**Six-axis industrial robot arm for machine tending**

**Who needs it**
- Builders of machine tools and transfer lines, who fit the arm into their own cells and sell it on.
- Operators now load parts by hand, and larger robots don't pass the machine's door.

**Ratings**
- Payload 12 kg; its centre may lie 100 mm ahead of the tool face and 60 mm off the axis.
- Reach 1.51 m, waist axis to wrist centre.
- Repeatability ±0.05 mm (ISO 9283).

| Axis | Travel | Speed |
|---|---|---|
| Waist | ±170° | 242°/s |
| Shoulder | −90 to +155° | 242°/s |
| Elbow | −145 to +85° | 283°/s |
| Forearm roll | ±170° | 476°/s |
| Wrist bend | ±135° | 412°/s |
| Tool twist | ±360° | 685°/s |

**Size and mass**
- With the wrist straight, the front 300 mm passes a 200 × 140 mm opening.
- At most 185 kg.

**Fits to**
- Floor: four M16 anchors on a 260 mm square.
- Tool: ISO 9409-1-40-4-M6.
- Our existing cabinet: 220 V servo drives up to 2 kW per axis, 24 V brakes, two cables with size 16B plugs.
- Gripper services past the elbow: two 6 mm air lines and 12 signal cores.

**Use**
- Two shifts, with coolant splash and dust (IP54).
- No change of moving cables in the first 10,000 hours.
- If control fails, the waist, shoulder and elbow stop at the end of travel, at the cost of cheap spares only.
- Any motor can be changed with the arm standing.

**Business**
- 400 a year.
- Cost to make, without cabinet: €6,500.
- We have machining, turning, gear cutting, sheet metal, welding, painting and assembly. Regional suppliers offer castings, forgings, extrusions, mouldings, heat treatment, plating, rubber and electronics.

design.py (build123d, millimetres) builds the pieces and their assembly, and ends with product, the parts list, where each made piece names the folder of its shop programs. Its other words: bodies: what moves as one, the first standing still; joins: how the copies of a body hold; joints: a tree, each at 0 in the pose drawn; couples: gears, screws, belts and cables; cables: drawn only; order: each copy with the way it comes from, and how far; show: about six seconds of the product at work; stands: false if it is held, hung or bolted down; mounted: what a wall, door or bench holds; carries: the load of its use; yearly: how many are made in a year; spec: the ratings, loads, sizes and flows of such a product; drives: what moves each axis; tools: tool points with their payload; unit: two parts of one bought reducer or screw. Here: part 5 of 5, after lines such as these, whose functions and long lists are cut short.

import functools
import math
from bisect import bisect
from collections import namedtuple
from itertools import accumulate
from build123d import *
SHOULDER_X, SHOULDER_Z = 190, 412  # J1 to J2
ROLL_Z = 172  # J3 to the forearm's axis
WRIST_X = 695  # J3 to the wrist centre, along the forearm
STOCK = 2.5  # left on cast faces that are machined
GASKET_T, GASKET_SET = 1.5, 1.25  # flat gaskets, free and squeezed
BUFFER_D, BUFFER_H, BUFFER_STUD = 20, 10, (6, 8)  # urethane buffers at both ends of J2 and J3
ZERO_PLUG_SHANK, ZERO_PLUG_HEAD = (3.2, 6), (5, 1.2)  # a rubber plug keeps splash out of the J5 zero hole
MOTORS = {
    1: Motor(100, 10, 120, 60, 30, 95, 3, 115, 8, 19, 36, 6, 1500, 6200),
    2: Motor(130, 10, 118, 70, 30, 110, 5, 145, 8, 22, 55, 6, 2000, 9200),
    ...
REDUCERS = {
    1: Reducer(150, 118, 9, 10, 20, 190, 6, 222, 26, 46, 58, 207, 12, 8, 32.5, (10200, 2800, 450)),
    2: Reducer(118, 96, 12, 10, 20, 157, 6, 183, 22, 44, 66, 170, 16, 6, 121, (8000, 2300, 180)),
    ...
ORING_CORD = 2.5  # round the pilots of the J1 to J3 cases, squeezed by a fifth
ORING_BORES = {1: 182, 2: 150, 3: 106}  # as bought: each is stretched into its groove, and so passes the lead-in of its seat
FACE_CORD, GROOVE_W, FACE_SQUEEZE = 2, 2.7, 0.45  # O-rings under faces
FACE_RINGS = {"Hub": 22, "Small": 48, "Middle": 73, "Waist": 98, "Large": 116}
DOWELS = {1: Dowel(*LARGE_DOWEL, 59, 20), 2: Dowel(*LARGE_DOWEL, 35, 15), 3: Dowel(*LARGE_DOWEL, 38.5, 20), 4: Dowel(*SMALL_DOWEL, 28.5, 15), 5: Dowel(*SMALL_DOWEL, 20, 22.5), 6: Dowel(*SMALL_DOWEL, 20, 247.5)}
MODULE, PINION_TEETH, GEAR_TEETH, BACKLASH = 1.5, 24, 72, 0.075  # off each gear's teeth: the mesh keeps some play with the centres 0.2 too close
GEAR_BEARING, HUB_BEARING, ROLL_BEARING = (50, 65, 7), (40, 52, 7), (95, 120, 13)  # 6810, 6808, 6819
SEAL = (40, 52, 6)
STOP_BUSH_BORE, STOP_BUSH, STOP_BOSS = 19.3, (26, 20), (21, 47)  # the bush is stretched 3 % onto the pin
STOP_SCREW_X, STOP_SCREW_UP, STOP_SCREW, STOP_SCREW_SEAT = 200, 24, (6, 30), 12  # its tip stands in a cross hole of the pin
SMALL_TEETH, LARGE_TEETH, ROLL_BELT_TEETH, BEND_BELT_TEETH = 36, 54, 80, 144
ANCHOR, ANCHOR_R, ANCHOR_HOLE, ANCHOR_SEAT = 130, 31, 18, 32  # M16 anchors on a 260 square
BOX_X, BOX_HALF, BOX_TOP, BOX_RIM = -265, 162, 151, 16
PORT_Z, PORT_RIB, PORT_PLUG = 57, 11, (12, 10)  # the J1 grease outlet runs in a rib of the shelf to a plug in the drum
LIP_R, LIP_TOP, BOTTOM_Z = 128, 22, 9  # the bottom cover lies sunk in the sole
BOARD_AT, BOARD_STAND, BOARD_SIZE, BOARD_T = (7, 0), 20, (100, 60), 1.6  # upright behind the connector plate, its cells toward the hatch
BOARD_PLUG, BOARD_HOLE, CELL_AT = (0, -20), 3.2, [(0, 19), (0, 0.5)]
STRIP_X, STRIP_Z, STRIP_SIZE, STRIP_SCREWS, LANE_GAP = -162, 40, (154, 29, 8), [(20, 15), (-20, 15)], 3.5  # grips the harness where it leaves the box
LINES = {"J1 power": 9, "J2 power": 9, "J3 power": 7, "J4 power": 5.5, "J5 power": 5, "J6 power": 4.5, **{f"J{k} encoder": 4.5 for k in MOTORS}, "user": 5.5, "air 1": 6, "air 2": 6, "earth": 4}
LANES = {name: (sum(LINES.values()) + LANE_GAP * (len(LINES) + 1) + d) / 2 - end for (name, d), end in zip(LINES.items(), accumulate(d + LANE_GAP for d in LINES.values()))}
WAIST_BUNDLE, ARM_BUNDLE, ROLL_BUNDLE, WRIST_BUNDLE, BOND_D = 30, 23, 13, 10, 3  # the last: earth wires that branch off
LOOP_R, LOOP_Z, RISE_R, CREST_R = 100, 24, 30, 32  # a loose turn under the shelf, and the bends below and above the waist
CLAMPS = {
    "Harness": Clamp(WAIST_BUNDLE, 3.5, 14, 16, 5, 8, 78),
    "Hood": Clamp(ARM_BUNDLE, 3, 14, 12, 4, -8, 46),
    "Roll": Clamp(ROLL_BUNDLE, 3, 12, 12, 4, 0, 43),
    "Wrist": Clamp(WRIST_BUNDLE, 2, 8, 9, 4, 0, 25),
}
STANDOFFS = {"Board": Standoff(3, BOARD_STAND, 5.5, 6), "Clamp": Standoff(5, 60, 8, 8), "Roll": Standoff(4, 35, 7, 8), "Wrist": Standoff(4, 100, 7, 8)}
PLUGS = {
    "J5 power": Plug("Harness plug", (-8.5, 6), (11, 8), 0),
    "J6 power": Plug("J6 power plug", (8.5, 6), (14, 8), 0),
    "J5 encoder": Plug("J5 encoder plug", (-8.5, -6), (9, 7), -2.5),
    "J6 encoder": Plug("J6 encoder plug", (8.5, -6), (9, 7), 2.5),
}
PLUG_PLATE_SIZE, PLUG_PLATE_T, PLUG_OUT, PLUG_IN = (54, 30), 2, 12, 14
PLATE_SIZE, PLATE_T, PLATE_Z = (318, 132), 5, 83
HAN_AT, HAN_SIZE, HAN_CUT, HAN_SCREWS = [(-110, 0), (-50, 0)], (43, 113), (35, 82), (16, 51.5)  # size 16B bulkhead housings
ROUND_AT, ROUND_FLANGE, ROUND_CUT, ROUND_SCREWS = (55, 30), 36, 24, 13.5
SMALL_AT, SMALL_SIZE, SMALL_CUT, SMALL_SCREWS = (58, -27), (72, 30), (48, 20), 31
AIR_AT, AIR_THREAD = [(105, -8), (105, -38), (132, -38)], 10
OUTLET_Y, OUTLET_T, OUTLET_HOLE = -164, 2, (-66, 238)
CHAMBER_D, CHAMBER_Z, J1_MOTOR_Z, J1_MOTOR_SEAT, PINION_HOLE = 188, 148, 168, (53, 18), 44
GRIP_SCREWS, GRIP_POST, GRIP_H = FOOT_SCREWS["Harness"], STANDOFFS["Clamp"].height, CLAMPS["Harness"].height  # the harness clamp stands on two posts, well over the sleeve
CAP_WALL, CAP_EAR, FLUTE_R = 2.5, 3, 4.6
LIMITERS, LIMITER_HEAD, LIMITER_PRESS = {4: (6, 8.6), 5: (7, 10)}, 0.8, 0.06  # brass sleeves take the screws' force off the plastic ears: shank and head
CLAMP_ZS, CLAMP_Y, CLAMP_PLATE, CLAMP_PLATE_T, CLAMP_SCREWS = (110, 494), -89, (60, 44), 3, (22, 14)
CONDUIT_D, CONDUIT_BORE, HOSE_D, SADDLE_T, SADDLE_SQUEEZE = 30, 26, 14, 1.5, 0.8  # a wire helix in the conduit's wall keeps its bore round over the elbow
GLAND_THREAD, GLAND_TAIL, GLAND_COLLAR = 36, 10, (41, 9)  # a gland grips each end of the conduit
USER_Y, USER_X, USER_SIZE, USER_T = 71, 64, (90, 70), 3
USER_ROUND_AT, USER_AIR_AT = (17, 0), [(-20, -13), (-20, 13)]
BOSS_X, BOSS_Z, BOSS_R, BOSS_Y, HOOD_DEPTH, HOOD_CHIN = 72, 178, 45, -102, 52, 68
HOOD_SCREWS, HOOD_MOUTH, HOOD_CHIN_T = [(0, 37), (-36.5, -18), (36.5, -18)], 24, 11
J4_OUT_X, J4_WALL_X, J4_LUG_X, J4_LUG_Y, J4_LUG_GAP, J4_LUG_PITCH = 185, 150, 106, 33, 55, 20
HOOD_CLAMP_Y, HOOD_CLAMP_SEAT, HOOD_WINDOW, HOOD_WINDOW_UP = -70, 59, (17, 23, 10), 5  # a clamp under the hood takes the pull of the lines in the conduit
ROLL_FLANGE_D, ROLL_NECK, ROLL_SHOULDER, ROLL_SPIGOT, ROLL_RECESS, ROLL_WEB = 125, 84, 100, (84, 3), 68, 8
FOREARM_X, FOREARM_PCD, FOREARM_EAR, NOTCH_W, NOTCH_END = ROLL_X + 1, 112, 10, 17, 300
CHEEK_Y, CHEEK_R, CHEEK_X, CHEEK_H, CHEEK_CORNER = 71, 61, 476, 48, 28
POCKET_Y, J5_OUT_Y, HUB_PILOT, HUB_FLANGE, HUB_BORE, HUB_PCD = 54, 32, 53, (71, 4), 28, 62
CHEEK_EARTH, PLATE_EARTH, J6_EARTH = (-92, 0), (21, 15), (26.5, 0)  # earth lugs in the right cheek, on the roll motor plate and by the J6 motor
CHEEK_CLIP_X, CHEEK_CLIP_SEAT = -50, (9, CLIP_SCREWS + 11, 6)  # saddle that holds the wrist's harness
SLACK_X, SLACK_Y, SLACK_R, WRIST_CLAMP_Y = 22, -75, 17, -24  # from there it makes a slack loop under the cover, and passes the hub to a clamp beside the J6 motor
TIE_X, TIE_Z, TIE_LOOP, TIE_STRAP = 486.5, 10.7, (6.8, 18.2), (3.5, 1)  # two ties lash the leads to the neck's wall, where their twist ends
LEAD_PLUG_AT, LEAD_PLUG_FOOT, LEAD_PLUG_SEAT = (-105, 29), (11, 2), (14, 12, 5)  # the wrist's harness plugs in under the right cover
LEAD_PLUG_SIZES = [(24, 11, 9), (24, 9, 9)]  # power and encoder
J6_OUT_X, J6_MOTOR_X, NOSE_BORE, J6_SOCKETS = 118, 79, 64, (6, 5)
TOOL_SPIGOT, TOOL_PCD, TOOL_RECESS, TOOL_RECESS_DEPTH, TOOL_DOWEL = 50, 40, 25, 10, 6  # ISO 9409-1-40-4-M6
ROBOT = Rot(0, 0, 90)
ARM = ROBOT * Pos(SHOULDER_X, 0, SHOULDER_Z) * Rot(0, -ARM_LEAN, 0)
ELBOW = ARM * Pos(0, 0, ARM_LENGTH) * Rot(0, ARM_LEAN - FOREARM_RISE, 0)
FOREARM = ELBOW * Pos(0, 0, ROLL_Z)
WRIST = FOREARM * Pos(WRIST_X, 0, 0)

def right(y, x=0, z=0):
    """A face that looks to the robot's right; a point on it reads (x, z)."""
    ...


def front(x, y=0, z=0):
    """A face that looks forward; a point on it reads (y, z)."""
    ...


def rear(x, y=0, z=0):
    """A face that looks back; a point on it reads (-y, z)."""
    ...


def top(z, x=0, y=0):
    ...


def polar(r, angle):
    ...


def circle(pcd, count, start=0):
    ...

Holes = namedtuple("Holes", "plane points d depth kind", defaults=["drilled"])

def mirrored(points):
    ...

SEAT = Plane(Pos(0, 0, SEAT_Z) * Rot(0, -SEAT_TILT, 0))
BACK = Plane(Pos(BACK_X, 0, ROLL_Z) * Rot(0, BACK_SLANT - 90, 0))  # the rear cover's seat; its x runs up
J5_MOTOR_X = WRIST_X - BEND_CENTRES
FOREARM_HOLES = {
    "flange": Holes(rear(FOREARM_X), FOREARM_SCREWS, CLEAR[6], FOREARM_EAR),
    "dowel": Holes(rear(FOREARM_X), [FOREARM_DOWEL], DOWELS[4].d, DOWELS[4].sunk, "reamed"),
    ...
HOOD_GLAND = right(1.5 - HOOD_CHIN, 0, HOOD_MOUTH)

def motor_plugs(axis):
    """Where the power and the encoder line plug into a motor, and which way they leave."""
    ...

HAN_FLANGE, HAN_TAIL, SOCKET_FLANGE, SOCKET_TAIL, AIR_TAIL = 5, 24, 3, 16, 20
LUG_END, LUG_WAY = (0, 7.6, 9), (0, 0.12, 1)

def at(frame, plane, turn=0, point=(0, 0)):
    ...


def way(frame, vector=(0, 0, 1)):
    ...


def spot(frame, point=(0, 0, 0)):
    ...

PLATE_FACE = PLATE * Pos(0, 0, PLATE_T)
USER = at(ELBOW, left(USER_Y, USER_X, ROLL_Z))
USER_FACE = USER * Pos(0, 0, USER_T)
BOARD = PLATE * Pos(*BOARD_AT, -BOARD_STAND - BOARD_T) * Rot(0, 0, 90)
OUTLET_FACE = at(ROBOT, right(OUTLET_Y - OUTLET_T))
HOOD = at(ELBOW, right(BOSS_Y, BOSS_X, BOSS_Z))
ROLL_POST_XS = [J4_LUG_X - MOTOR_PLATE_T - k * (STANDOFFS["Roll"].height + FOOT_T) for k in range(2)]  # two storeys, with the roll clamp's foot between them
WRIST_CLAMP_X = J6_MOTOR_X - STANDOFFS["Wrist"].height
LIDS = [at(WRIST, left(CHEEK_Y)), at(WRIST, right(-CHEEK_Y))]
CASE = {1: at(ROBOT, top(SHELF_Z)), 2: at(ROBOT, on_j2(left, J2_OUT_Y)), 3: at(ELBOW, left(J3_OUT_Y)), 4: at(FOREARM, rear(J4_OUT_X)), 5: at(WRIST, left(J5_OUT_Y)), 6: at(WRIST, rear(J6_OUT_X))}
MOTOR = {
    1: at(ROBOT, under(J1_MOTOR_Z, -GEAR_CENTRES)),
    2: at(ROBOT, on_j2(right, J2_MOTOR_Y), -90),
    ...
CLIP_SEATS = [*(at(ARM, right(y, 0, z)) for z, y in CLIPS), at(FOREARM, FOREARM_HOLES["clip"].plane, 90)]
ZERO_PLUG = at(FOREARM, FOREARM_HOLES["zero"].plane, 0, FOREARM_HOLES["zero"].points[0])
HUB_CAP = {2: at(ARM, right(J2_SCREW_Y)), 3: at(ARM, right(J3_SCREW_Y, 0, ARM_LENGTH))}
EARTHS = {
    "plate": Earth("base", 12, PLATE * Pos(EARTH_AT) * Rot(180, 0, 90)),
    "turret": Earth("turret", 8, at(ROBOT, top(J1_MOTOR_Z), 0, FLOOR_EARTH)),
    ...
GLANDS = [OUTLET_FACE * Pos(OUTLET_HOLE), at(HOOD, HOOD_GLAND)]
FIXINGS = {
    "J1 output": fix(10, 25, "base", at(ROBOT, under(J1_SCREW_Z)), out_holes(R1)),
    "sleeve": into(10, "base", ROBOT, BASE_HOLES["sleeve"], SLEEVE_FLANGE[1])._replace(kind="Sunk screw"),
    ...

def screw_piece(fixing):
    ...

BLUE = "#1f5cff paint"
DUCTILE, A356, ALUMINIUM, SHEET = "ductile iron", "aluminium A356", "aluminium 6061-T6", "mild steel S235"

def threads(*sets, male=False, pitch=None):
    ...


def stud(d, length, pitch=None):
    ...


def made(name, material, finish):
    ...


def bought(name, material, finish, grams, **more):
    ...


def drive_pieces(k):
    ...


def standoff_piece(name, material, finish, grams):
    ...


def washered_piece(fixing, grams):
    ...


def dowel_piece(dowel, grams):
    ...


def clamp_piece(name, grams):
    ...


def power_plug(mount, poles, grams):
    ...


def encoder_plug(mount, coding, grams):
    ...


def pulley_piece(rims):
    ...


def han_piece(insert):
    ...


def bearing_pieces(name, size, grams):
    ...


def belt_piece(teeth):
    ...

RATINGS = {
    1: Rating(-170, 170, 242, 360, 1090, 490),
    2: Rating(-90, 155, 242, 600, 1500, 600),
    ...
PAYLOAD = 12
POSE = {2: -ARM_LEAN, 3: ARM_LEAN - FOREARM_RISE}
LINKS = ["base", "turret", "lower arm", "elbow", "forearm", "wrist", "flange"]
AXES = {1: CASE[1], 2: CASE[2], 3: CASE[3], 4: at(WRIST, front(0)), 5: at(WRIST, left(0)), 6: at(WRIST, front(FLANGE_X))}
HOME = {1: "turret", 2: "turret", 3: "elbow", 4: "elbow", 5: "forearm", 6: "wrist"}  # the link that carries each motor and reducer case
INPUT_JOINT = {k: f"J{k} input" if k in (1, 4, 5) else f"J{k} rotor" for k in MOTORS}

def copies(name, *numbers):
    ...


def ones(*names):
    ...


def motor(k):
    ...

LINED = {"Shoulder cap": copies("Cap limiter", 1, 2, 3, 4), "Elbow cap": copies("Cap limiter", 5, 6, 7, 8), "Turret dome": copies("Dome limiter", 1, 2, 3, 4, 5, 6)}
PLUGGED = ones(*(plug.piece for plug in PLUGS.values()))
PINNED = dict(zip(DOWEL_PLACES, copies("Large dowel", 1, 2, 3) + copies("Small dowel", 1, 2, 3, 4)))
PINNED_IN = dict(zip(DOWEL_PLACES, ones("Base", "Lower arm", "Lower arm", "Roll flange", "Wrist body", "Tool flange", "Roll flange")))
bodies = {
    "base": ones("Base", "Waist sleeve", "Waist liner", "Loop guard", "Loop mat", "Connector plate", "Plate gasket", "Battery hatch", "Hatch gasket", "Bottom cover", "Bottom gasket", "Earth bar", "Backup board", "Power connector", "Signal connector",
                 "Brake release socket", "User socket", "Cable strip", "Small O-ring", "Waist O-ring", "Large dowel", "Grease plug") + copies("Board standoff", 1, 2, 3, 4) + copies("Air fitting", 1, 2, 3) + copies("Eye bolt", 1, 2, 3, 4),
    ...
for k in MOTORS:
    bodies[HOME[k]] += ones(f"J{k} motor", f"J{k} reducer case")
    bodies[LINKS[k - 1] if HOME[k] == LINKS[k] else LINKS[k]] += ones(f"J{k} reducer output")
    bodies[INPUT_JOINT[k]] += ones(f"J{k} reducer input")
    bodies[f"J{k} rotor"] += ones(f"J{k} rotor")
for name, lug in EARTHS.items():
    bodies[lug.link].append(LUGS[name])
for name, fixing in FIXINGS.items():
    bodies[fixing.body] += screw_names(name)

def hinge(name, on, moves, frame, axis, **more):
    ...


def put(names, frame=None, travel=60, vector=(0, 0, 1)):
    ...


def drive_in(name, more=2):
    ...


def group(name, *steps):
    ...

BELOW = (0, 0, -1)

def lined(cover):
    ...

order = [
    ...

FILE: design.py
    group("outlet", put(ones("Outlet cover")), put(ones("Conduit gland"), OUTLET_FACE, 15), put(ones("Gland nut"), OUTLET_FACE, 15, BELOW)),
    put(["@outlet"], OUTLET_FACE, 20),
    drive_in("outlet"),
    group("user plate", put(ones("User plate")), put(copies("User socket", 2) + copies("Air fitting", 4, 5), USER, 25), drive_in("user socket")),
    put(["@user plate"], USER, 30),
    drive_in("user plate"),
    put(ones("Shoulder hub cap", "Elbow hub cap"), HUB_CAP[2], 50),
    put(copies("Hub cap screw", 1, 2), HUB_CAP[2], 27),
    group("hood", put(ones("Cable hood")), put(copies("Conduit gland", 2), GLANDS[1], 14)),
    put(["@hood"], HOOD, 20),
    drive_in("hood"),
    put(ones("Rear cover"), at(ELBOW, BACK), 40),
    drive_in("rear cover"),
    put(copies("Fork cover", 1), LIDS[0], 20),
    drive_in("left lid"),
    put(ones("Zero plug"), ZERO_PLUG, 12),
    put(copies("Fork cover", 2), LIDS[1], 20),
    drive_in("right lid"),
    *map(lined, LINED),
    put(["@Elbow cap"], CASE[3], 120),
    drive_in("elbow cap"),
    put(["@Shoulder cap"], CASE[2], 135),
    drive_in("shoulder cap"),
    put(["@Turret dome"], at(ROBOT, SEAT), 70),
    drive_in("dome", 60),
]

# ---- Electrics
# The cabinet holds the mains breaker, the six servo drives with their current limits, the fused 24 V supply and the stop chain; its two cables plug into the connector plate.
# Rails: motor phases, 220 V three-phase from each axis's drive; brakes, 24 V DC, 4 A in all, from one relay output an axis;
#   encoders, 5 V DC, 1.2 A in all, from the drives; encoder backup, 3.6 V, 0.6 mA, from the two cells on the backup board; protective earth.
# The stop buttons, on cabinet and pendant, open two contactors ahead of the drives and drop all six brakes.
# Axis   motor     rated / peak   cores      brake   drive and way
# J1     1500 W    8 / 24 A       2.5 mm2    0.9 A   drive 1: power connector, waist sleeve
# J2     2000 W    11 / 33 A      2.5 mm2    1.0 A   drive 2: power connector, waist sleeve, upright
# J3     1000 W    5 / 15 A       1 mm2      0.6 A   drive 3: power connector, waist sleeve, conduit, hood clamp, elbow cap
# J4     400 W     2.6 / 8 A      0.5 mm2    0.4 A   drive 4: as J3 to the hood clamp
# J5     200 W     1.6 / 5 A      0.35 mm2   0.4 A   drive 5: conduit, hood clamp, plug plate, roll clamp, roll sleeve
# J6     100 W     1 / 3 A        0.2 mm2    0.3 A   drive 6: as J5, then a lead plug in the right cheek, and the wrist's harness through the bend hub
# Each line is a loose lay of thin-walled ETFE single cores in a braid, made to twist. A power line holds three phases, an earth core and its brake's pair.
# Each encoder has a shielded line of three pairs (5 V, data, backup) along the same way, from the signal connector; the user line has twelve cores of 0.2 mm2.
# Power plugs have 6 poles (J5) and 8 (J6); the encoders' plugs are of another family, coded A and B, and their metal shells carry the shields through.
# The lines fill 48 % of the waist liner and of the conduit, a polyurethane hose on a wire helix that bends to a radius of 35 without kinking; J3 bends it to 44 at +85 degrees.
# Each length that moves is clamped at both ends, and touches only plastic: J1 between strip and harness clamp (0.74 m, greased, on the mat and under the guard),
#   J2 and J3 between harness clamp and hood clamp, J4 between roll clamp and ties, J5 between the cheek's saddle and the wrist clamp. The wrist's harness is a spare part, plugged at both ends.
# A wire of its own bonds connector plate, base, bottom cover, turret, elbow, forearm and wrist to the protective earth; the lower arm carries only sheathed lines in the plastic conduit.
# The brake release socket is wired to the six brake pairs. Two air tubes run in one length to the user plate; the third fitting can feed dry air into the closed base.

FRAMES = dict(zip(LINKS, (ROBOT, ROBOT, ARM, ELBOW, FOREARM, WRIST)))
X, Y, Z = Vector(1, 0, 0), Vector(0, 1, 0), Vector(0, 0, 1)
POWER, SIGNAL, EARTH, AIR = "orange rubber", "black rubber", "green rubber", "blue plastic"


def via(link, point, direction, frame=None):
    frame = frame or FRAMES[link]
    return [link, spot(frame, point), way(frame, Vector(direction).normalized())]


def cable(d, finish, *through):
    return {"d": d, "finish": finish, "through": list(through)}


def to_motor(axis, k):
    point, out = motor_plugs(axis)[k]
    return via(HOME[axis], point, -Vector(out), MOTOR[axis])


def from_plate(place, tail, shift=(0, 0), direction=-Z):
    return via("base", (place[0] + shift[0], place[1] + shift[1], -tail), direction, PLATE_FACE)


def bend(link, plane, r, *angles):
    """Stations on a circle about the plane's origin, clockwise."""
    return [(link, plane.from_local_coords(polar(r, a)), plane.from_local_coords(polar(1, a - 90)) - plane.origin) for a in angles]


def lay(d, ring, core=()):
    """The places of lines in a bundle of diameter d: a ring of them, side by side round those of the core."""
    spans = [math.asin(LINES[name] / (d - LINES[name])) for name in ring]
    places = {name: polar((d - LINES[name]) / 2, 360 * (end - span / 2) / sum(spans)) for name, span, end in zip(ring, spans, accumulate(spans))}
    return places | dict(zip(core, circle(LINES[core[0]] / math.sin(math.pi / len(core)) if len(core) > 1 else 0, len(core))))


def bundled(stations, place=(0, 0), side=-Z):
    """The way of a line that keeps its place in a bundle; the place counts from the side, which is carried along without twist."""
    out, last = [], None
    for link, point, direction in stations:
        along = Vector(direction).normalized()
        if last is not None and last.cross(along).length > 1e-6:
            side = side.rotate(Axis((0, 0, 0), last.cross(along)), last.get_angle(along))
        out.append(via(link, Vector(point) + side * place[0] + along.cross(side) * place[1], along))
        last = along
    return out


def service_loop(y, z, x, back, reach):
    """A loop across the box, from a place on the connector plate: it lets the plate be laid down beside the base with all lines on."""
    way, r = math.copysign(1, reach), (z - STRIP_Z) / 2
    ahead = x - BOX_TAILS
    return [("base", (BOX_TAILS, y, z), X), ("base", (x - 0.3 * ahead, y + way * 0.3 * ahead, z), (1, way, 0)), ("base", (x, y + way * ahead, z), way * Y),
            *(("base", (x + (back - x) * k / 4, reach + way * polar(r, 90 - 45 * k)[0], STRIP_Z + r + polar(r, 90 - 45 * k)[1]), ((back - x) / 2.2 / r * (k == 2), way * polar(1, -45 * k)[0], polar(1, -45 * k)[1])) for k in (0, 2, 4))]


def up_the_waist(name, *onward):
    """From the connector plate round its loop and through the cable strip, three quarters of a turn under the shelf, and up the sleeve to the turret's clamp."""
    lane, (places, loop, lead) = LANES[name], next(entry for entry in BOX_LOOPS if name in entry[0])
    held = [via("base", (STRIP_X - end, lane, STRIP_Z), X) for end in (STRIP_SIZE[2], 0)]
    over_lip = via("base", (-110, 0.6 * lane + 20, LIP_TOP + 11), (1, (66 - lane) / 110, -0.15))
    return cable(LINES[name], SHEATHS[name.split()[-1]], *lead.get(name, []), *bundled(loop, places[name])[2 * (name in lead):], *held, over_lip, *bundled(WAIST, WAIST_LAY[name]), *onward)


def up_the_arm(name):
    """From the turret's clamp through the conduit and the hood, to the clamp in the elbow's wall."""
    return bundled(CREST + CONDUIT + IN_HOOD, ARM_LAY[name], Z)


def u_turn(link, start, end, heading):
    """Stations on half a circle that leaves start along heading."""
    start, end = Vector(start), Vector(end)
    across = (end - start) / 2
    return [via(link, start + across * (1 - c) + heading * across.length * s, across.normalized() * s + heading * c) for c, s in (polar(1, a) for a in (0, 90, 180))]


def on_plug(name, end):
    """The place of a plug's rear (1) or front end (-1) in the elbow."""
    across, up = PLUGS[name].at
    return Vector(ROLL_POST_XS[1] - STANDOFFS["Roll"].height - PLUG_PLATE_T - (PLUG_OUT if end > 0 else -PLUG_IN), -across, ROLL_Z + up)


def to_plug(name):
    """Back along the elbow's right wall, and round into a plug."""
    end = on_plug(name, 1)
    return [via("elbow", (BOSS_X - 24, -41, end.Z + 6), (-1, 0, -0.2)), *u_turn("elbow", (end.X, -41, end.Z), end, -X)]


def from_plug(name):
    start, end = on_plug(name, -1), Vector(ROLL_POST_XS[1], *ROLL_LAY[name]) + Z * ROLL_Z
    aside = end - start - X * (end.X - start.X)
    return [via("elbow", start, X), via("elbow", (start + end) / 2, X * (end.X - start.X - aside.length**2 / (end.X - start.X)) + aside * 2), *through_the_roll(name)]


def to_j2(k):
    x = SHOULDER_X + (-1, 1)[k] * 9
    return [via("turret", (44, 16 - 10 * k, 278 - 4 * k), X), via("turret", (x - 62, -4 - 8 * k, 278 - 4 * k), (1, -0.1, 0)), via("turret", (x - 8, 10, 304), (0.6, 0.7, 0.8)), via("turret", (x, 50, SHOULDER_Z - 86), Y),
            via("turret", (x + 10 * k - 5, 118, SHOULDER_Z - 82), Y), to_motor(2, k)]


def over_the_roll(x, up=0):
    """A line that goes on from the hood's clamp passes over the roll clamp."""
    return via("elbow", (x, 0, ROLL_Z + 28 + up), Y - X * (BOSS_X - x) / 50)


def to_j3(k):
    x = 25 - 11 * k
    return [over_the_roll(x + 24, 7), via("elbow", (x + 10, 42, 166), (-0.1, 0, -1)), via("elbow", (x + 4, 40, 106), (-0.1, 0, -1)), via("elbow", (x - 2, 72, 71), (-0.1, 1, -0.1)), via("elbow", (x - 12, 120, 66), (-0.2, 1, 0)), to_motor(3, 1 - k)]


def to_j4(k):
    y = MOTORS[4].frame / 9 * (-1, 1)[k]
    return [via("elbow", (32, y - 12, ROLL_Z + 36), (-1, 0.3, 0)), via("elbow", (-19, y, ROLL_Z - 4), -Z), to_motor(4, k)]


def to_user_plate(place, tail):
    """The lower air tube drops behind the standoffs."""
    drop = [via("elbow", (USER_X + place[0], 31, ROLL_Z + 8), (0, 0.35, -1))] if place[1] > 0 else []
    return [over_the_roll(USER_X + place[0] / 2, -4), *drop, via("elbow", (*place, -tail), Z, USER_FACE)]


def through_the_roll(name):
    """From the roll clamp the lines run straight along J4, and only twist."""
    y, z = ROLL_LAY[name]
    held = [via("elbow", (ROLL_POST_XS[1] + x, y, ROLL_Z + z), X) for x in (0, CLAMPS["Roll"].height)]
    return [*held, via("forearm", (J4_OUT_X + ROLL_WEB + 5, y, z), X), via("forearm", (FOREARM_X + 10, y, z), X)]


def under_tie(d, z, direction=X):
    return via("forearm", (TIE_X, TIE_LOOP[1] - POCKET_Y - STOCK - d / 2, z), direction)


def to_cheek(d, tied, z):
    """Under a tie, and past the end of the J5 motor into the right cheek."""
    return [under_tie(d, tied, (1, -0.05, 0)), via("forearm", (J5_MOTOR_X - 14, -58, (tied + z) / 2), (1, -0.3, (z - tied) / 40)), via("forearm", (J5_MOTOR_X + 20, -62, z), X)]


def on_lead_plug(k, end):
    x, z = FOREARM_HOLES["lead plugs"].points[k]
    return via("forearm", (WRIST_X + x + end * LEAD_PLUG_SIZES[k][0] / 2, -POCKET_Y - LEAD_PLUG_SIZES[k][2] / 2 - 1, z - math.copysign(LEAD_PLUG_FOOT[0], z)), X)


def through_hub(name):
    """From the saddle round the slack loop to the middle of the bend hub, where J5 only twists it, and on to the wrist's clamp."""
    return [*bundled(SLACK, *mirrored([WRIST_LAY[name]]), Z), via("forearm", (WRIST_X, (SLACK_Y + WRIST_CLAMP_Y) / 2, 0), Y), *bundled(IN_WRIST, WRIST_LAY[name], Z)]


def to_j6(k):
    (z, y), (x, socket_y, socket_z) = WRIST_LAY[f"J6 {KINDS[k]}"], (J6_MOTOR_X - MOTORS[6].length - MOTORS[6].cap_length - 10, *J6_SOCKETS)
    return [on_lead_plug(k, 1), *through_hub(f"J6 {KINDS[k]}"), *u_turn("wrist", (x, WRIST_CLAMP_Y + y, z), (x, socket_y, math.copysign(socket_z, z)), -X), to_motor(6, k)]


def on_lug(name, out):
    return via(EARTHS[name].link, LUG_END, Vector(LUG_WAY) * out, EARTHS[name].place)


def over_lug(ahead):
    return via("forearm", (WRIST_X + CHEEK_EARTH[0] + ahead, -CHEEK_Y - 3.5, LUG_END[1] - (ahead > 0) * 2), X)


POWER_HAN, SIGNAL_HAN = HAN_AT

BOX_TAILS = BOX_X - GASKET_SET - PLATE_T + HAN_TAIL
SHEATHS = {"power": POWER, "encoder": SIGNAL, "user": SIGNAL, "1": AIR, "2": AIR, "earth": EARTH}
KINDS = ("power", "encoder")
BOX_LOOPS = [  # the lay, its way, and how a line that starts elsewhere on the plate joins it
    (lay(21.5, [f"J{k} power" for k in (1, 3, 5, 2, 4, 6)]), service_loop(-POWER_HAN[0], PLATE_Z + 26, -210, -208, -80), {}),
    (lay(13.5, [f"J{k} encoder" for k in MOTORS]), service_loop(-SIGNAL_HAN[0], PLATE_Z, -226, -194, -58), {}),
    (lay(14, ["user", "air 1", "air 2", "earth"]), service_loop(-20, PLATE_Z + 44, -186, -226, 50),
     {"user": [from_plate(ROUND_AT, SOCKET_TAIL)], "air 1": [from_plate(AIR_AT[0], AIR_TAIL)], "air 2": [from_plate(AIR_AT[1], AIR_TAIL)], "earth": [on_lug("plate", 1)]}),
]
CURL_R = LOOP_R / (1 + math.sqrt(2))
CLAMP_Z = J1_MOTOR_Z + GRIP_POST
WAIST = [*bend("base", top(LOOP_Z), LOOP_R, 100, 55, 5, -45), *bend("base", top(LOOP_Z, CURL_R, -CURL_R), CURL_R, -90, -135, -180), *bend("base", rear(0, -RISE_R, LOOP_Z + RISE_R), RISE_R, 270, 225, 180),
         *(("turret", (0, 0, CLAMP_Z + z), Z) for z in (0, GRIP_H))]
CREST = [*bend("turret", rear(0, -CREST_R, CLAMP_Z + GRIP_H), CREST_R, 90), ("turret", (-20, -82, 258), (-0.8, -1, -0.55))]
WAIST_LAY = lay(WAIST_BUNDLE, ["J1 power", "J1 encoder", "J3 power", "J4 power", "J5 power", "J6 power", "earth", "user", "air 1", "air 2", "J2 encoder", "J2 power"], [f"J{k} encoder" for k in (3, 4, 5, 6)])
ARM_LAY = lay(ARM_BUNDLE, ["J3 encoder", "J3 power", "J4 power", "J5 power", "J6 power", "earth", "user", "air 1", "air 2", "J4 encoder"], ["J5 encoder", "J6 encoder"])
HOOD_Y, CHIN_Z = BOSS_Y - HOOD_MOUTH, BOSS_Z + HOOD_GLAND.origin.Y
SADDLE_Y = CLAMP_Y - CLAMP_PLATE_T - (CONDUIT_D - SADDLE_SQUEEZE) / 2
CONDUIT = [
    *(("turret", (OUTLET_HOLE[0], OUTLET_Y - OUTLET_T - out, OUTLET_HOLE[1]), -Y) for out in (-GLAND_TAIL, GLAND_COLLAR[1])),
    ("turret", (10, -263, 283), (1, 0, 0.7)),
    ("lower arm", (-26, -155, 13), (0.7, 1, 0.55)),
    *(("lower arm", (0, SADDLE_Y, CLAMP_ZS[0] + side * CLAMP_SCREWS[1]), Z) for side in (-1, 1)),
    ("lower arm", (0, -120, 320), Z),
    *(("lower arm", (0, SADDLE_Y, CLAMP_ZS[1] + side * CLAMP_SCREWS[1]), Z) for side in (-1, 1)),
    ("elbow", (29, -150, 3), (0.85, -0.2, 1)),
    *(("elbow", (BOSS_X, HOOD_Y, CHIN_Z - out), Z) for out in (GLAND_COLLAR[1], -GLAND_TAIL)),
]
HOOD_MOUTH_Y, HOOD_CLAMP_Z = HOOD_CLAMP_Y - CLAMPS["Hood"].height, BOSS_Z - CLAMPS["Hood"].offset
HOOD_R = HOOD_MOUTH_Y - HOOD_Y
IN_HOOD = [*bend("elbow", front(BOSS_X, HOOD_MOUTH_Y, HOOD_CLAMP_Z - HOOD_R), HOOD_R, 180, 135, 90), ("elbow", (BOSS_X, HOOD_CLAMP_Y + 4, HOOD_CLAMP_Z), Y)]
ROLL_LAY = {name: polar((ROLL_BUNDLE - LINES[name]) / 2, angle) for name, angle in {"J5 power": 20, "earth": 90, "J6 power": 160, "J6 encoder": 232, "J5 encoder": 306}.items()}
WRIST_LAY = {"J6 power": (2.3, 1.3), "J6 encoder": (-2.3, 1.3), "earth": (0, -3)}
SLACK = [
    *(("forearm", (WRIST_X + CHEEK_CLIP_X + end, -POCKET_Y - (HOSE_D - SADDLE_SQUEEZE) / 2, 0), X) for end in (-6, 6)),
    ("forearm", (WRIST_X - 20, SLACK_Y + 4, 6), (1, -0.45, 0.55)),
    *bend("forearm", right(SLACK_Y, WRIST_X + SLACK_X, SLACK_R), SLACK_R, 90, 0, -90),
]
IN_WRIST = [("wrist", (x, WRIST_CLAMP_Y, 0), -X) for x in (WRIST_CLAMP_X, WRIST_CLAMP_X - CLAMPS["Wrist"].height)]
cables = [
    *(up_the_waist(f"J1 {kind}", via("turret", ((0, 10, 270), (-8, 0, 270))[k], (0.05, -0.3 * k, 1)), to_motor(1, 1 - k)) for k, kind in enumerate(KINDS)),
    *(up_the_waist(f"J2 {kind}", *to_j2(k)) for k, kind in enumerate(KINDS)),
    *(up_the_waist(f"J3 {kind}", *up_the_arm(f"J3 {kind}"), *to_j3(k)) for k, kind in enumerate(KINDS)),
    *(up_the_waist(f"J4 {kind}", *up_the_arm(f"J4 {kind}"), *to_j4(k)) for k, kind in enumerate(KINDS)),
    *(up_the_waist(name, *up_the_arm(name), *to_plug(name)) for name in PLUGS),
    up_the_waist("user", *up_the_arm("user"), *to_user_plate(USER_ROUND_AT, SOCKET_TAIL)),
    *(up_the_waist(f"air {k}", *up_the_arm(f"air {k}"), *to_user_plate(place, AIR_TAIL)) for k, place in enumerate(USER_AIR_AT, 1)),
    cable(CONDUIT_D, "black plastic", *bundled(CONDUIT)),
    cable(6, POWER, from_plate(SMALL_AT, SOCKET_TAIL), via("base", (BOX_X + 34, -30, PLATE_Z - 27), Y), via("base", (BOX_X + 44, 86, PLATE_Z - 22), Y), from_plate(POWER_HAN, HAN_TAIL, (0, -20), Z)),  # brake release
    cable(4, SIGNAL, via("base", (*BOARD_PLUG, BOARD_T + 9), -Y, BOARD), via("base", (BOX_X + 28, -54, PLATE_Z + 8), (1, 0.2, 0.3)), via("base", (BOX_X + 42, 30, PLATE_Z + 22), Y), from_plate(SIGNAL_HAN, HAN_TAIL, (0, 22), Z)),  # encoder backup
    cable(LINES["earth"], EARTH, on_lug("plate", 1), via("base", (BOX_X + 36, -90, PLATE_Z + 44), Y), via("base", (BOX_X + 36, 88, PLATE_Z + 44), Y), from_plate(POWER_HAN, HAN_TAIL, (0, 38), Z)),
    cable(LINES["earth"], EARTH, from_plate(POWER_HAN, HAN_TAIL, (-8, 38)), via("base", (BOX_X + 52, 84, PLATE_Z + 44), -Y), via("base", (BOX_X + 52, -74, PLATE_Z + 47), -Y), via("base", (BOX_X + 54, -92, PLATE_Z + 32), -Z),
          via("base", (BOX_X + 62, -72, PLATE_Z + 15), (0.7, 1, 0)), on_lug("base", -1)),
    cable(BOND_D, EARTH, on_lug("base", 1), via("base", (STRIP_X - 30, -66, 84), (0, -0.7, -1)), via("base", (STRIP_X - 4, -85, 42), (1, 0, -0.4)), via("base", (-112, -70, 34), (1, 0.5, 0)), on_lug("bottom", -1)),
    up_the_waist("earth", via("turret", (22, -20, 266), (1, -0.2, 0)), via("turret", (46, -18, 236), -Z), on_lug("turret", -1)),
    cable(LINES["earth"], EARTH, on_lug("turret", 1), via("turret", (24, -13, 202), (-1, 0.2, 0.4)), *bundled(WAIST[-2:], ARM_LAY["earth"], Y), *up_the_arm("earth"), via("elbow", (BOSS_X, 0, ROLL_Z + 26), Y), on_lug("elbow", -1)),
    cable(BOND_D, EARTH, on_lug("elbow", 1), *u_turn("elbow", (ROLL_POST_XS[1] - 4, 16, ROLL_Z + 22), Vector(ROLL_POST_XS[1] - 4, *ROLL_LAY["earth"]) + Z * ROLL_Z, -X), *through_the_roll("earth"), *to_cheek(BOND_D, 11.2, 9), over_lug(-13),
          on_lug("forearm", -1)),
    cable(BOND_D, EARTH, on_lug("forearm", 1), over_lug(11), *through_hub("earth"), *u_turn("wrist", (-38, WRIST_CLAMP_Y - 3, 0), (-38, -8, -26), -X), via("wrist", (10, -4, -27), (1, 0.2, 0)), via("wrist", (44, 22, -21), (1, 0.4, 0.5)),
          on_lug("wrist", -1)),
    cable(HOSE_D, "black rubber", *(via("forearm", (0, end, (HOSE_D - SADDLE_SQUEEZE) / 2), Y, CLIP_SEATS[2]) for end in (-9, 9))),  # sleeve that the saddle squeezes round the wrist's harness
]
for k, kind in enumerate(KINDS):
    side, bend_line, twist_line = (1, -1)[k], f"J5 {kind}", f"J6 {kind}"
    cables += [
        cable(LINES[bend_line], SHEATHS[kind], *from_plug(bend_line), under_tie(LINES[bend_line], side * MOTORS[5].frame / 9), to_motor(5, k)),
        cable(LINES[twist_line], SHEATHS[kind], *from_plug(twist_line), *to_cheek(LINES[twist_line], 15.2 * side, 18 * side), on_lead_plug(k, -1)),
        cable(LINES[twist_line], SHEATHS[kind], *to_j6(k)),
    ]

product = {
    "name": "Six-axis industrial robot arm, 12 kg at 1.51 m",
    "yearly": 400,
    "pieces": {
        **made("Base", DUCTILE, BLUE),
        **made("Turret", DUCTILE, BLUE),
        **made("Lower arm", DUCTILE, BLUE),
        **{name: entry for piece in ("Elbow housing", "Forearm", "Wrist body", "Rear cover", "Cable hood", "Fork cover") for name, entry in made(piece, A356, BLUE).items()},
        **made("Turret dome", "PC-ABS", "black plastic"),
        **made("Shoulder cap", "PC-ABS", "black plastic"),
        **made("Elbow cap", "PC-ABS", "black plastic"),
        **made("Shoulder hub cap", ALUMINIUM, BLUE),
        **made("Elbow hub cap", ALUMINIUM, BLUE),
        **made("Connector plate", SHEET, "nickel"),
        **made("Battery hatch", SHEET, "zinc steel"),
        **made("Bottom cover", SHEET, "zinc steel"),
        **made("Plug plate", SHEET, "zinc steel"),
        **{name: entry for piece in ("Plate gasket", "Hatch gasket", "Bottom gasket") for name, entry in made(piece, "rubber NBR", "black rubber").items()},
        **made("Earth bar", "brass C260", "brass"),
        **made("Outlet cover", SHEET, "black paint"),
        **made("User plate", SHEET, "black paint"),
        **made("Conduit plate", SHEET, "black paint"),
        **made("Backup board", "FR4", "green plastic"),
        **made("J1 pinion", "case-hardening steel 16MnCr5", "bright steel"),
        **made("Centre gear", "case-hardening steel 16MnCr5", "bright steel"),
        **made("Pinion washer", "steel C45", "blackened steel"),
        **made("Waist sleeve", "steel C45", "bright steel"),
        **{name: entry for piece in ("Waist liner", "Loop guard", "Roll liner", "Hub liner") for name, entry in made(piece, "acetal (POM)", "white plastic").items()},
        **made("Loop mat", "PET", "white plastic"),
        **made("Stop pin", "alloy steel 42CrMo4", "blackened steel"),
        **made("Roll motor plate", SHEET, "zinc steel"),
        **made("Bend motor plate", SHEET, "zinc steel"),
        **made("Roll flange", ALUMINIUM, "aluminium"),
        **made("Roll sleeve", ALUMINIUM, "aluminium"),
        **made("Bend hub", "steel C45", "blackened steel"),
        **made("J6 motor flange", ALUMINIUM, "aluminium"),
        **made("Flange ring", "steel C45", "blackened steel"),
        **made("Tool flange", "steel C45", "blackened steel"),
        **{name: entry for k in MOTORS for name, entry in drive_pieces(k).items()},
        **{f"J{k} O-ring": bought(f"O-ring {bore} x {ORING_CORD}, NBR 70, ISO 3601", "rubber NBR", "black rubber", 0.02 * bore) for k, bore in ORING_BORES.items()},
        **{f"{size} O-ring": {"bought": f"ORING {d}x{FACE_CORD}", "material": "rubber NBR"} for size, d in FACE_RINGS.items()},
        **bearing_pieces("Gear bearing", GEAR_BEARING, 52),
        **bearing_pieces("Hub bearing", HUB_BEARING, 33),
        **bearing_pieces("Roll bearing", ROLL_BEARING, 300),
        "Sleeve seal": bought("radial shaft seal {} x {} x {}, FKM".format(*SEAL), "rubber FKM", "black rubber", 8),
        "Small pulley": pulley_piece("one rim, at the hub"),
        "Bend pulley": pulley_piece("two rims"),
        "Large pulley": bought(f"timing pulley HTD 3M, {LARGE_TEETH} teeth, 9 mm belt, bore 29, six holes, one rim", "aluminium 6061", "aluminium", 48),
        "Set screw": {"bought": "ISO4026 M4x6"},
        "Roll belt": belt_piece(ROLL_BELT_TEETH),
        "Bend belt": belt_piece(BEND_BELT_TEETH),
        "Stop bush": bought("polyurethane bush {} x {} x {}, 90 Shore A".format(STOP_BUSH_BORE, *STOP_BUSH), "polyurethane rubber", "amber plastic", 5),
        "Stop screw": {"bought": "ISO4762 M{}x{}".format(*STOP_SCREW), "finish": "blackened steel"},
        "Buffer": bought(f"blue polyurethane buffer {BUFFER_D} x {BUFFER_H}, 90 Shore A, stud M6 x {BUFFER_STUD[1]}", "polyurethane rubber", "#1f5cff plastic", 9, threads=stud(*BUFFER_STUD)),
        "Large dowel": dowel_piece(DOWELS[1], 4.8),
        "Small dowel": dowel_piece(DOWELS[4], 0.7),
        "Cap limiter": bought(f"headed compression limiter M4, {LIMITERS[4][0]} x {CAP_EAR}, knurled", "brass", "brass", 0.6),
        "Dome limiter": bought(f"headed compression limiter M5, {LIMITERS[5][0]} x {CAP_EAR}, knurled", "brass", "brass", 0.8),
        "Board standoff": standoff_piece("Board", "brass", "brass", 4.5),
        "Clamp standoff": standoff_piece("Clamp", "steel", "zinc steel", 26),
        "Roll standoff": standoff_piece("Roll", "steel", "zinc steel", 12),
        "Wrist standoff": standoff_piece("Wrist", "steel", "zinc steel", 33),
        "Grease plug": bought("taper screw plug DIN906 M12x1.5, steel, hexagon socket 6", "steel", "zinc steel", 7, threads=stud(*PORT_PLUG)),
        "Eye bolt": bought("eye bolt DIN580 M10, 230 kg, steel C15E, zinc-plated", "forged steel C15E", "zinc steel", 93, threads=stud(10, 17)),
        "Grease nipple": bought("grease nipple DIN 71412 A M6", "steel", "zinc steel", 3, threads=stud(6, 5.5)),
        "Conduit saddle": bought(f"two-hole conduit saddle {CONDUIT_D} mm", "stainless steel", "stainless steel", 14),
        "Hose saddle": bought(f"two-hole pipe saddle {HOSE_D} mm", "stainless steel", "stainless steel", 9),
        "Power connector": han_piece("a male insert, 400 V, pins of 40 A and 16 A"),
        "Signal connector": han_piece("a female insert, 50 V, 55 contacts of 5 A"),
        "User socket": bought("circular flange socket, 12 poles, 5 A", "zinc alloy", "nickel", 40),
        "Brake release socket": bought("rectangular panel socket, 10 poles, 10 A", "die-cast aluminium", "#8d9094 paint", 70),
        "Air fitting": bought("bulkhead push-in union for 6 mm tube, M10 x 1", "nickel-plated brass", "nickel", 18, threads=stud(AIR_THREAD, 7, 1)),
        "Harness plug": power_plug("snap-in panel mount", 6, 3),
        "J6 power plug": power_plug("snap-in panel mount", 8, 4),
        "J5 encoder plug": encoder_plug("snap-in panel mount", "A", 6),
        "J6 encoder plug": encoder_plug("snap-in panel mount", "B", 6),
        "Lead plug": power_plug("with a foot", 6, 4),
        "Encoder lead plug": encoder_plug("with a foot", "B", 7),
        **{f"{name} clamp": clamp_piece(name, grams) for name, grams in zip(CLAMPS, (35, 22, 14, 6))},
        "Earth lug": bought("ring cable lug M4 with captive toothed lock washer, 2.5 to 6 mm2", "tinned copper", "tin", 3),
        "Conduit gland": bought(f"conduit fitting M{GLAND_THREAD} x 1.5 with claw ring and seal, for conduit {CONDUIT_D} x {CONDUIT_BORE}", "PA6", "black plastic", 20, threads=stud(GLAND_THREAD, GLAND_TAIL)),
        "Gland nut": bought(f"lock nut M{GLAND_THREAD} x 1.5", "PA6", "black plastic", 5, threads=threads(Holes(top(0), [(0, 0)], GLAND_THREAD, 6))),
        "Cable strip": bought(f"split cable clamp strip with {len(LANES)} rubber inserts, strain relief", "PA6", "black plastic", 40),
        "Cable tie": bought(f"cable tie {TIE_STRAP[0]} x 140, heat stabilised", "PA66", "black plastic", 0.6),
        "Zero plug": bought("rubber plug {} x {} with a head of {}, NBR".format(*ZERO_PLUG_SHANK, ZERO_PLUG_HEAD[0]), "rubber NBR", "black rubber", 0.1),
        "Washer screw": {"bought": "ISO10642 M6x20"},
        "Hub cap screw": {"bought": "ISO10642 M6x25", "finish": BLUE},
        **{screw_piece(f): {"bought": f"{'ISO10642' if f.kind == 'Sunk screw' else 'ISO4762'} M{f.d}x{f.length}", "finish": BLUE if f.kind == "Painted screw" else "blackened steel"}
           for f in FIXINGS.values() if f.kind != "Washered screw"},
        **washered_piece(FIXINGS["J4 plate"], 4.2),
        **washered_piece(FIXINGS["J5 plate"], 2.4),
    },
    "bodies": bodies,
    "joins": [
        ["Roll sleeve-1", "Roll flange-1", "press"],
        ["Gear bearing inner-1", "Centre gear-1", "press"],
        ["Hub bearing inner-1", "Bend hub-1", "press"],
        ["Sleeve seal-1", "Turret-1", "press"],
        ["Roll bearing inner-1", "Roll flange-1", "press"],
        ["Waist liner-1", "Waist sleeve-1", "press"],
        ["Roll liner-1", "Roll sleeve-1", "press"],
        ["Hub liner-1", "Bend hub-1", "press"],
        ["Stop bush-1", "Stop pin-1", "press"],
        ["Zero plug-1", "Forearm-1", "press"],
        ["Loop mat-1", "Bottom cover-1", "glue"],
        *([pin, PINNED_IN[k], "press"] for k, pin in PINNED.items()),
        *([limiter, f"{cover}-1", "press"] for cover, limiters in LINED.items() for limiter in limiters),
        *([name, "Plug plate-1", "snap"] for name in PLUGGED),
    ],
    "joints": [
        *(hinge(f"J{k}", LINKS[k - 1], LINKS[k], AXES[k], AXES[k], range=[r.low - POSE.get(k, 0), r.high - POSE.get(k, 0)]) for k, r in RATINGS.items()),
        *(hinge(f"J{k} input", HOME[k], f"J{k} input", CASE[k], AXES[k]) for k in (1, 4, 5)),
        *(hinge(f"J{k} rotor", HOME[k], f"J{k} rotor", MOTOR[k], AXES[k]) for k in MOTORS),
    ],
    "couples": [  # a cycloidal unit's output turns with its input, a strain wave's against it; on J1 and J3 it is the case that moves
        *({"follows": INPUT_JOINT[k], "drive": f"J{k}", "ratio": r.ratio if k == 2 else -r.ratio, "between": ones(f"J{k} reducer input", f"J{k} reducer output"), "unit": True} for k, r in REDUCERS.items()),
        {"follows": "J1 rotor", "drive": "J1 input", "ratio": -GEAR_TEETH / PINION_TEETH, "between": ones("J1 pinion", "Centre gear")},
        {"follows": "J4 rotor", "drive": "J4 input", "between": ones("Small pulley", "Large pulley"), "belt": "Roll belt-1"},
        {"follows": "J5 rotor", "drive": "J5 input", "between": copies("Small pulley", 2) + ones("Bend pulley"), "belt": "Bend belt-1"},
    ],
    "drives": [{"joint": f"J{k}", "by": motor(k), "rated": r.rated, "peak": r.peak, "speed": r.speed, "brake": True} for k, r in RATINGS.items()],
    "tools": [{"on": "Tool flange-1", "at": spot(AXES[6]), "payload_kg": PAYLOAD}],
    "carries": [{"on": ["Tool flange-1"], "newtons": round(PAYLOAD * 9.81)}],
    "cables": cables,
    "order": order,
    "show": [
        {"move": {"J1": -50, "J2": 45, "J3": 10, "J5": 50}, "seconds": 1.3},
        {"move": {"J2": 62, "J3": 16, "J5": 27, "J6": 90}, "seconds": 0.7},
        {"move": {"J2": 20, "J3": -10, "J5": 80}, "seconds": 0.8},
        {"move": {"J1": 125, "J4": 90, "J5": -60, "J6": -270}, "seconds": 1.4},
        {"move": {"J2": 50, "J3": -25, "J4": -85, "J5": 45}, "seconds": 0.9},
        {"move": {"J1": 0, "J2": 0, "J3": 0, "J4": 0, "J5": 0, "J6": 0}, "seconds": 1.3},
    ],
    "stands": False,
    "mounted": ["Base-1"],
    "spec": {"grams": 165000, "volts": 220, "mates": [["Tool flange-1", f"PCD {TOOL_PCD}"], ["Base-1", f"holes {2 * ANCHOR}"]]},
}
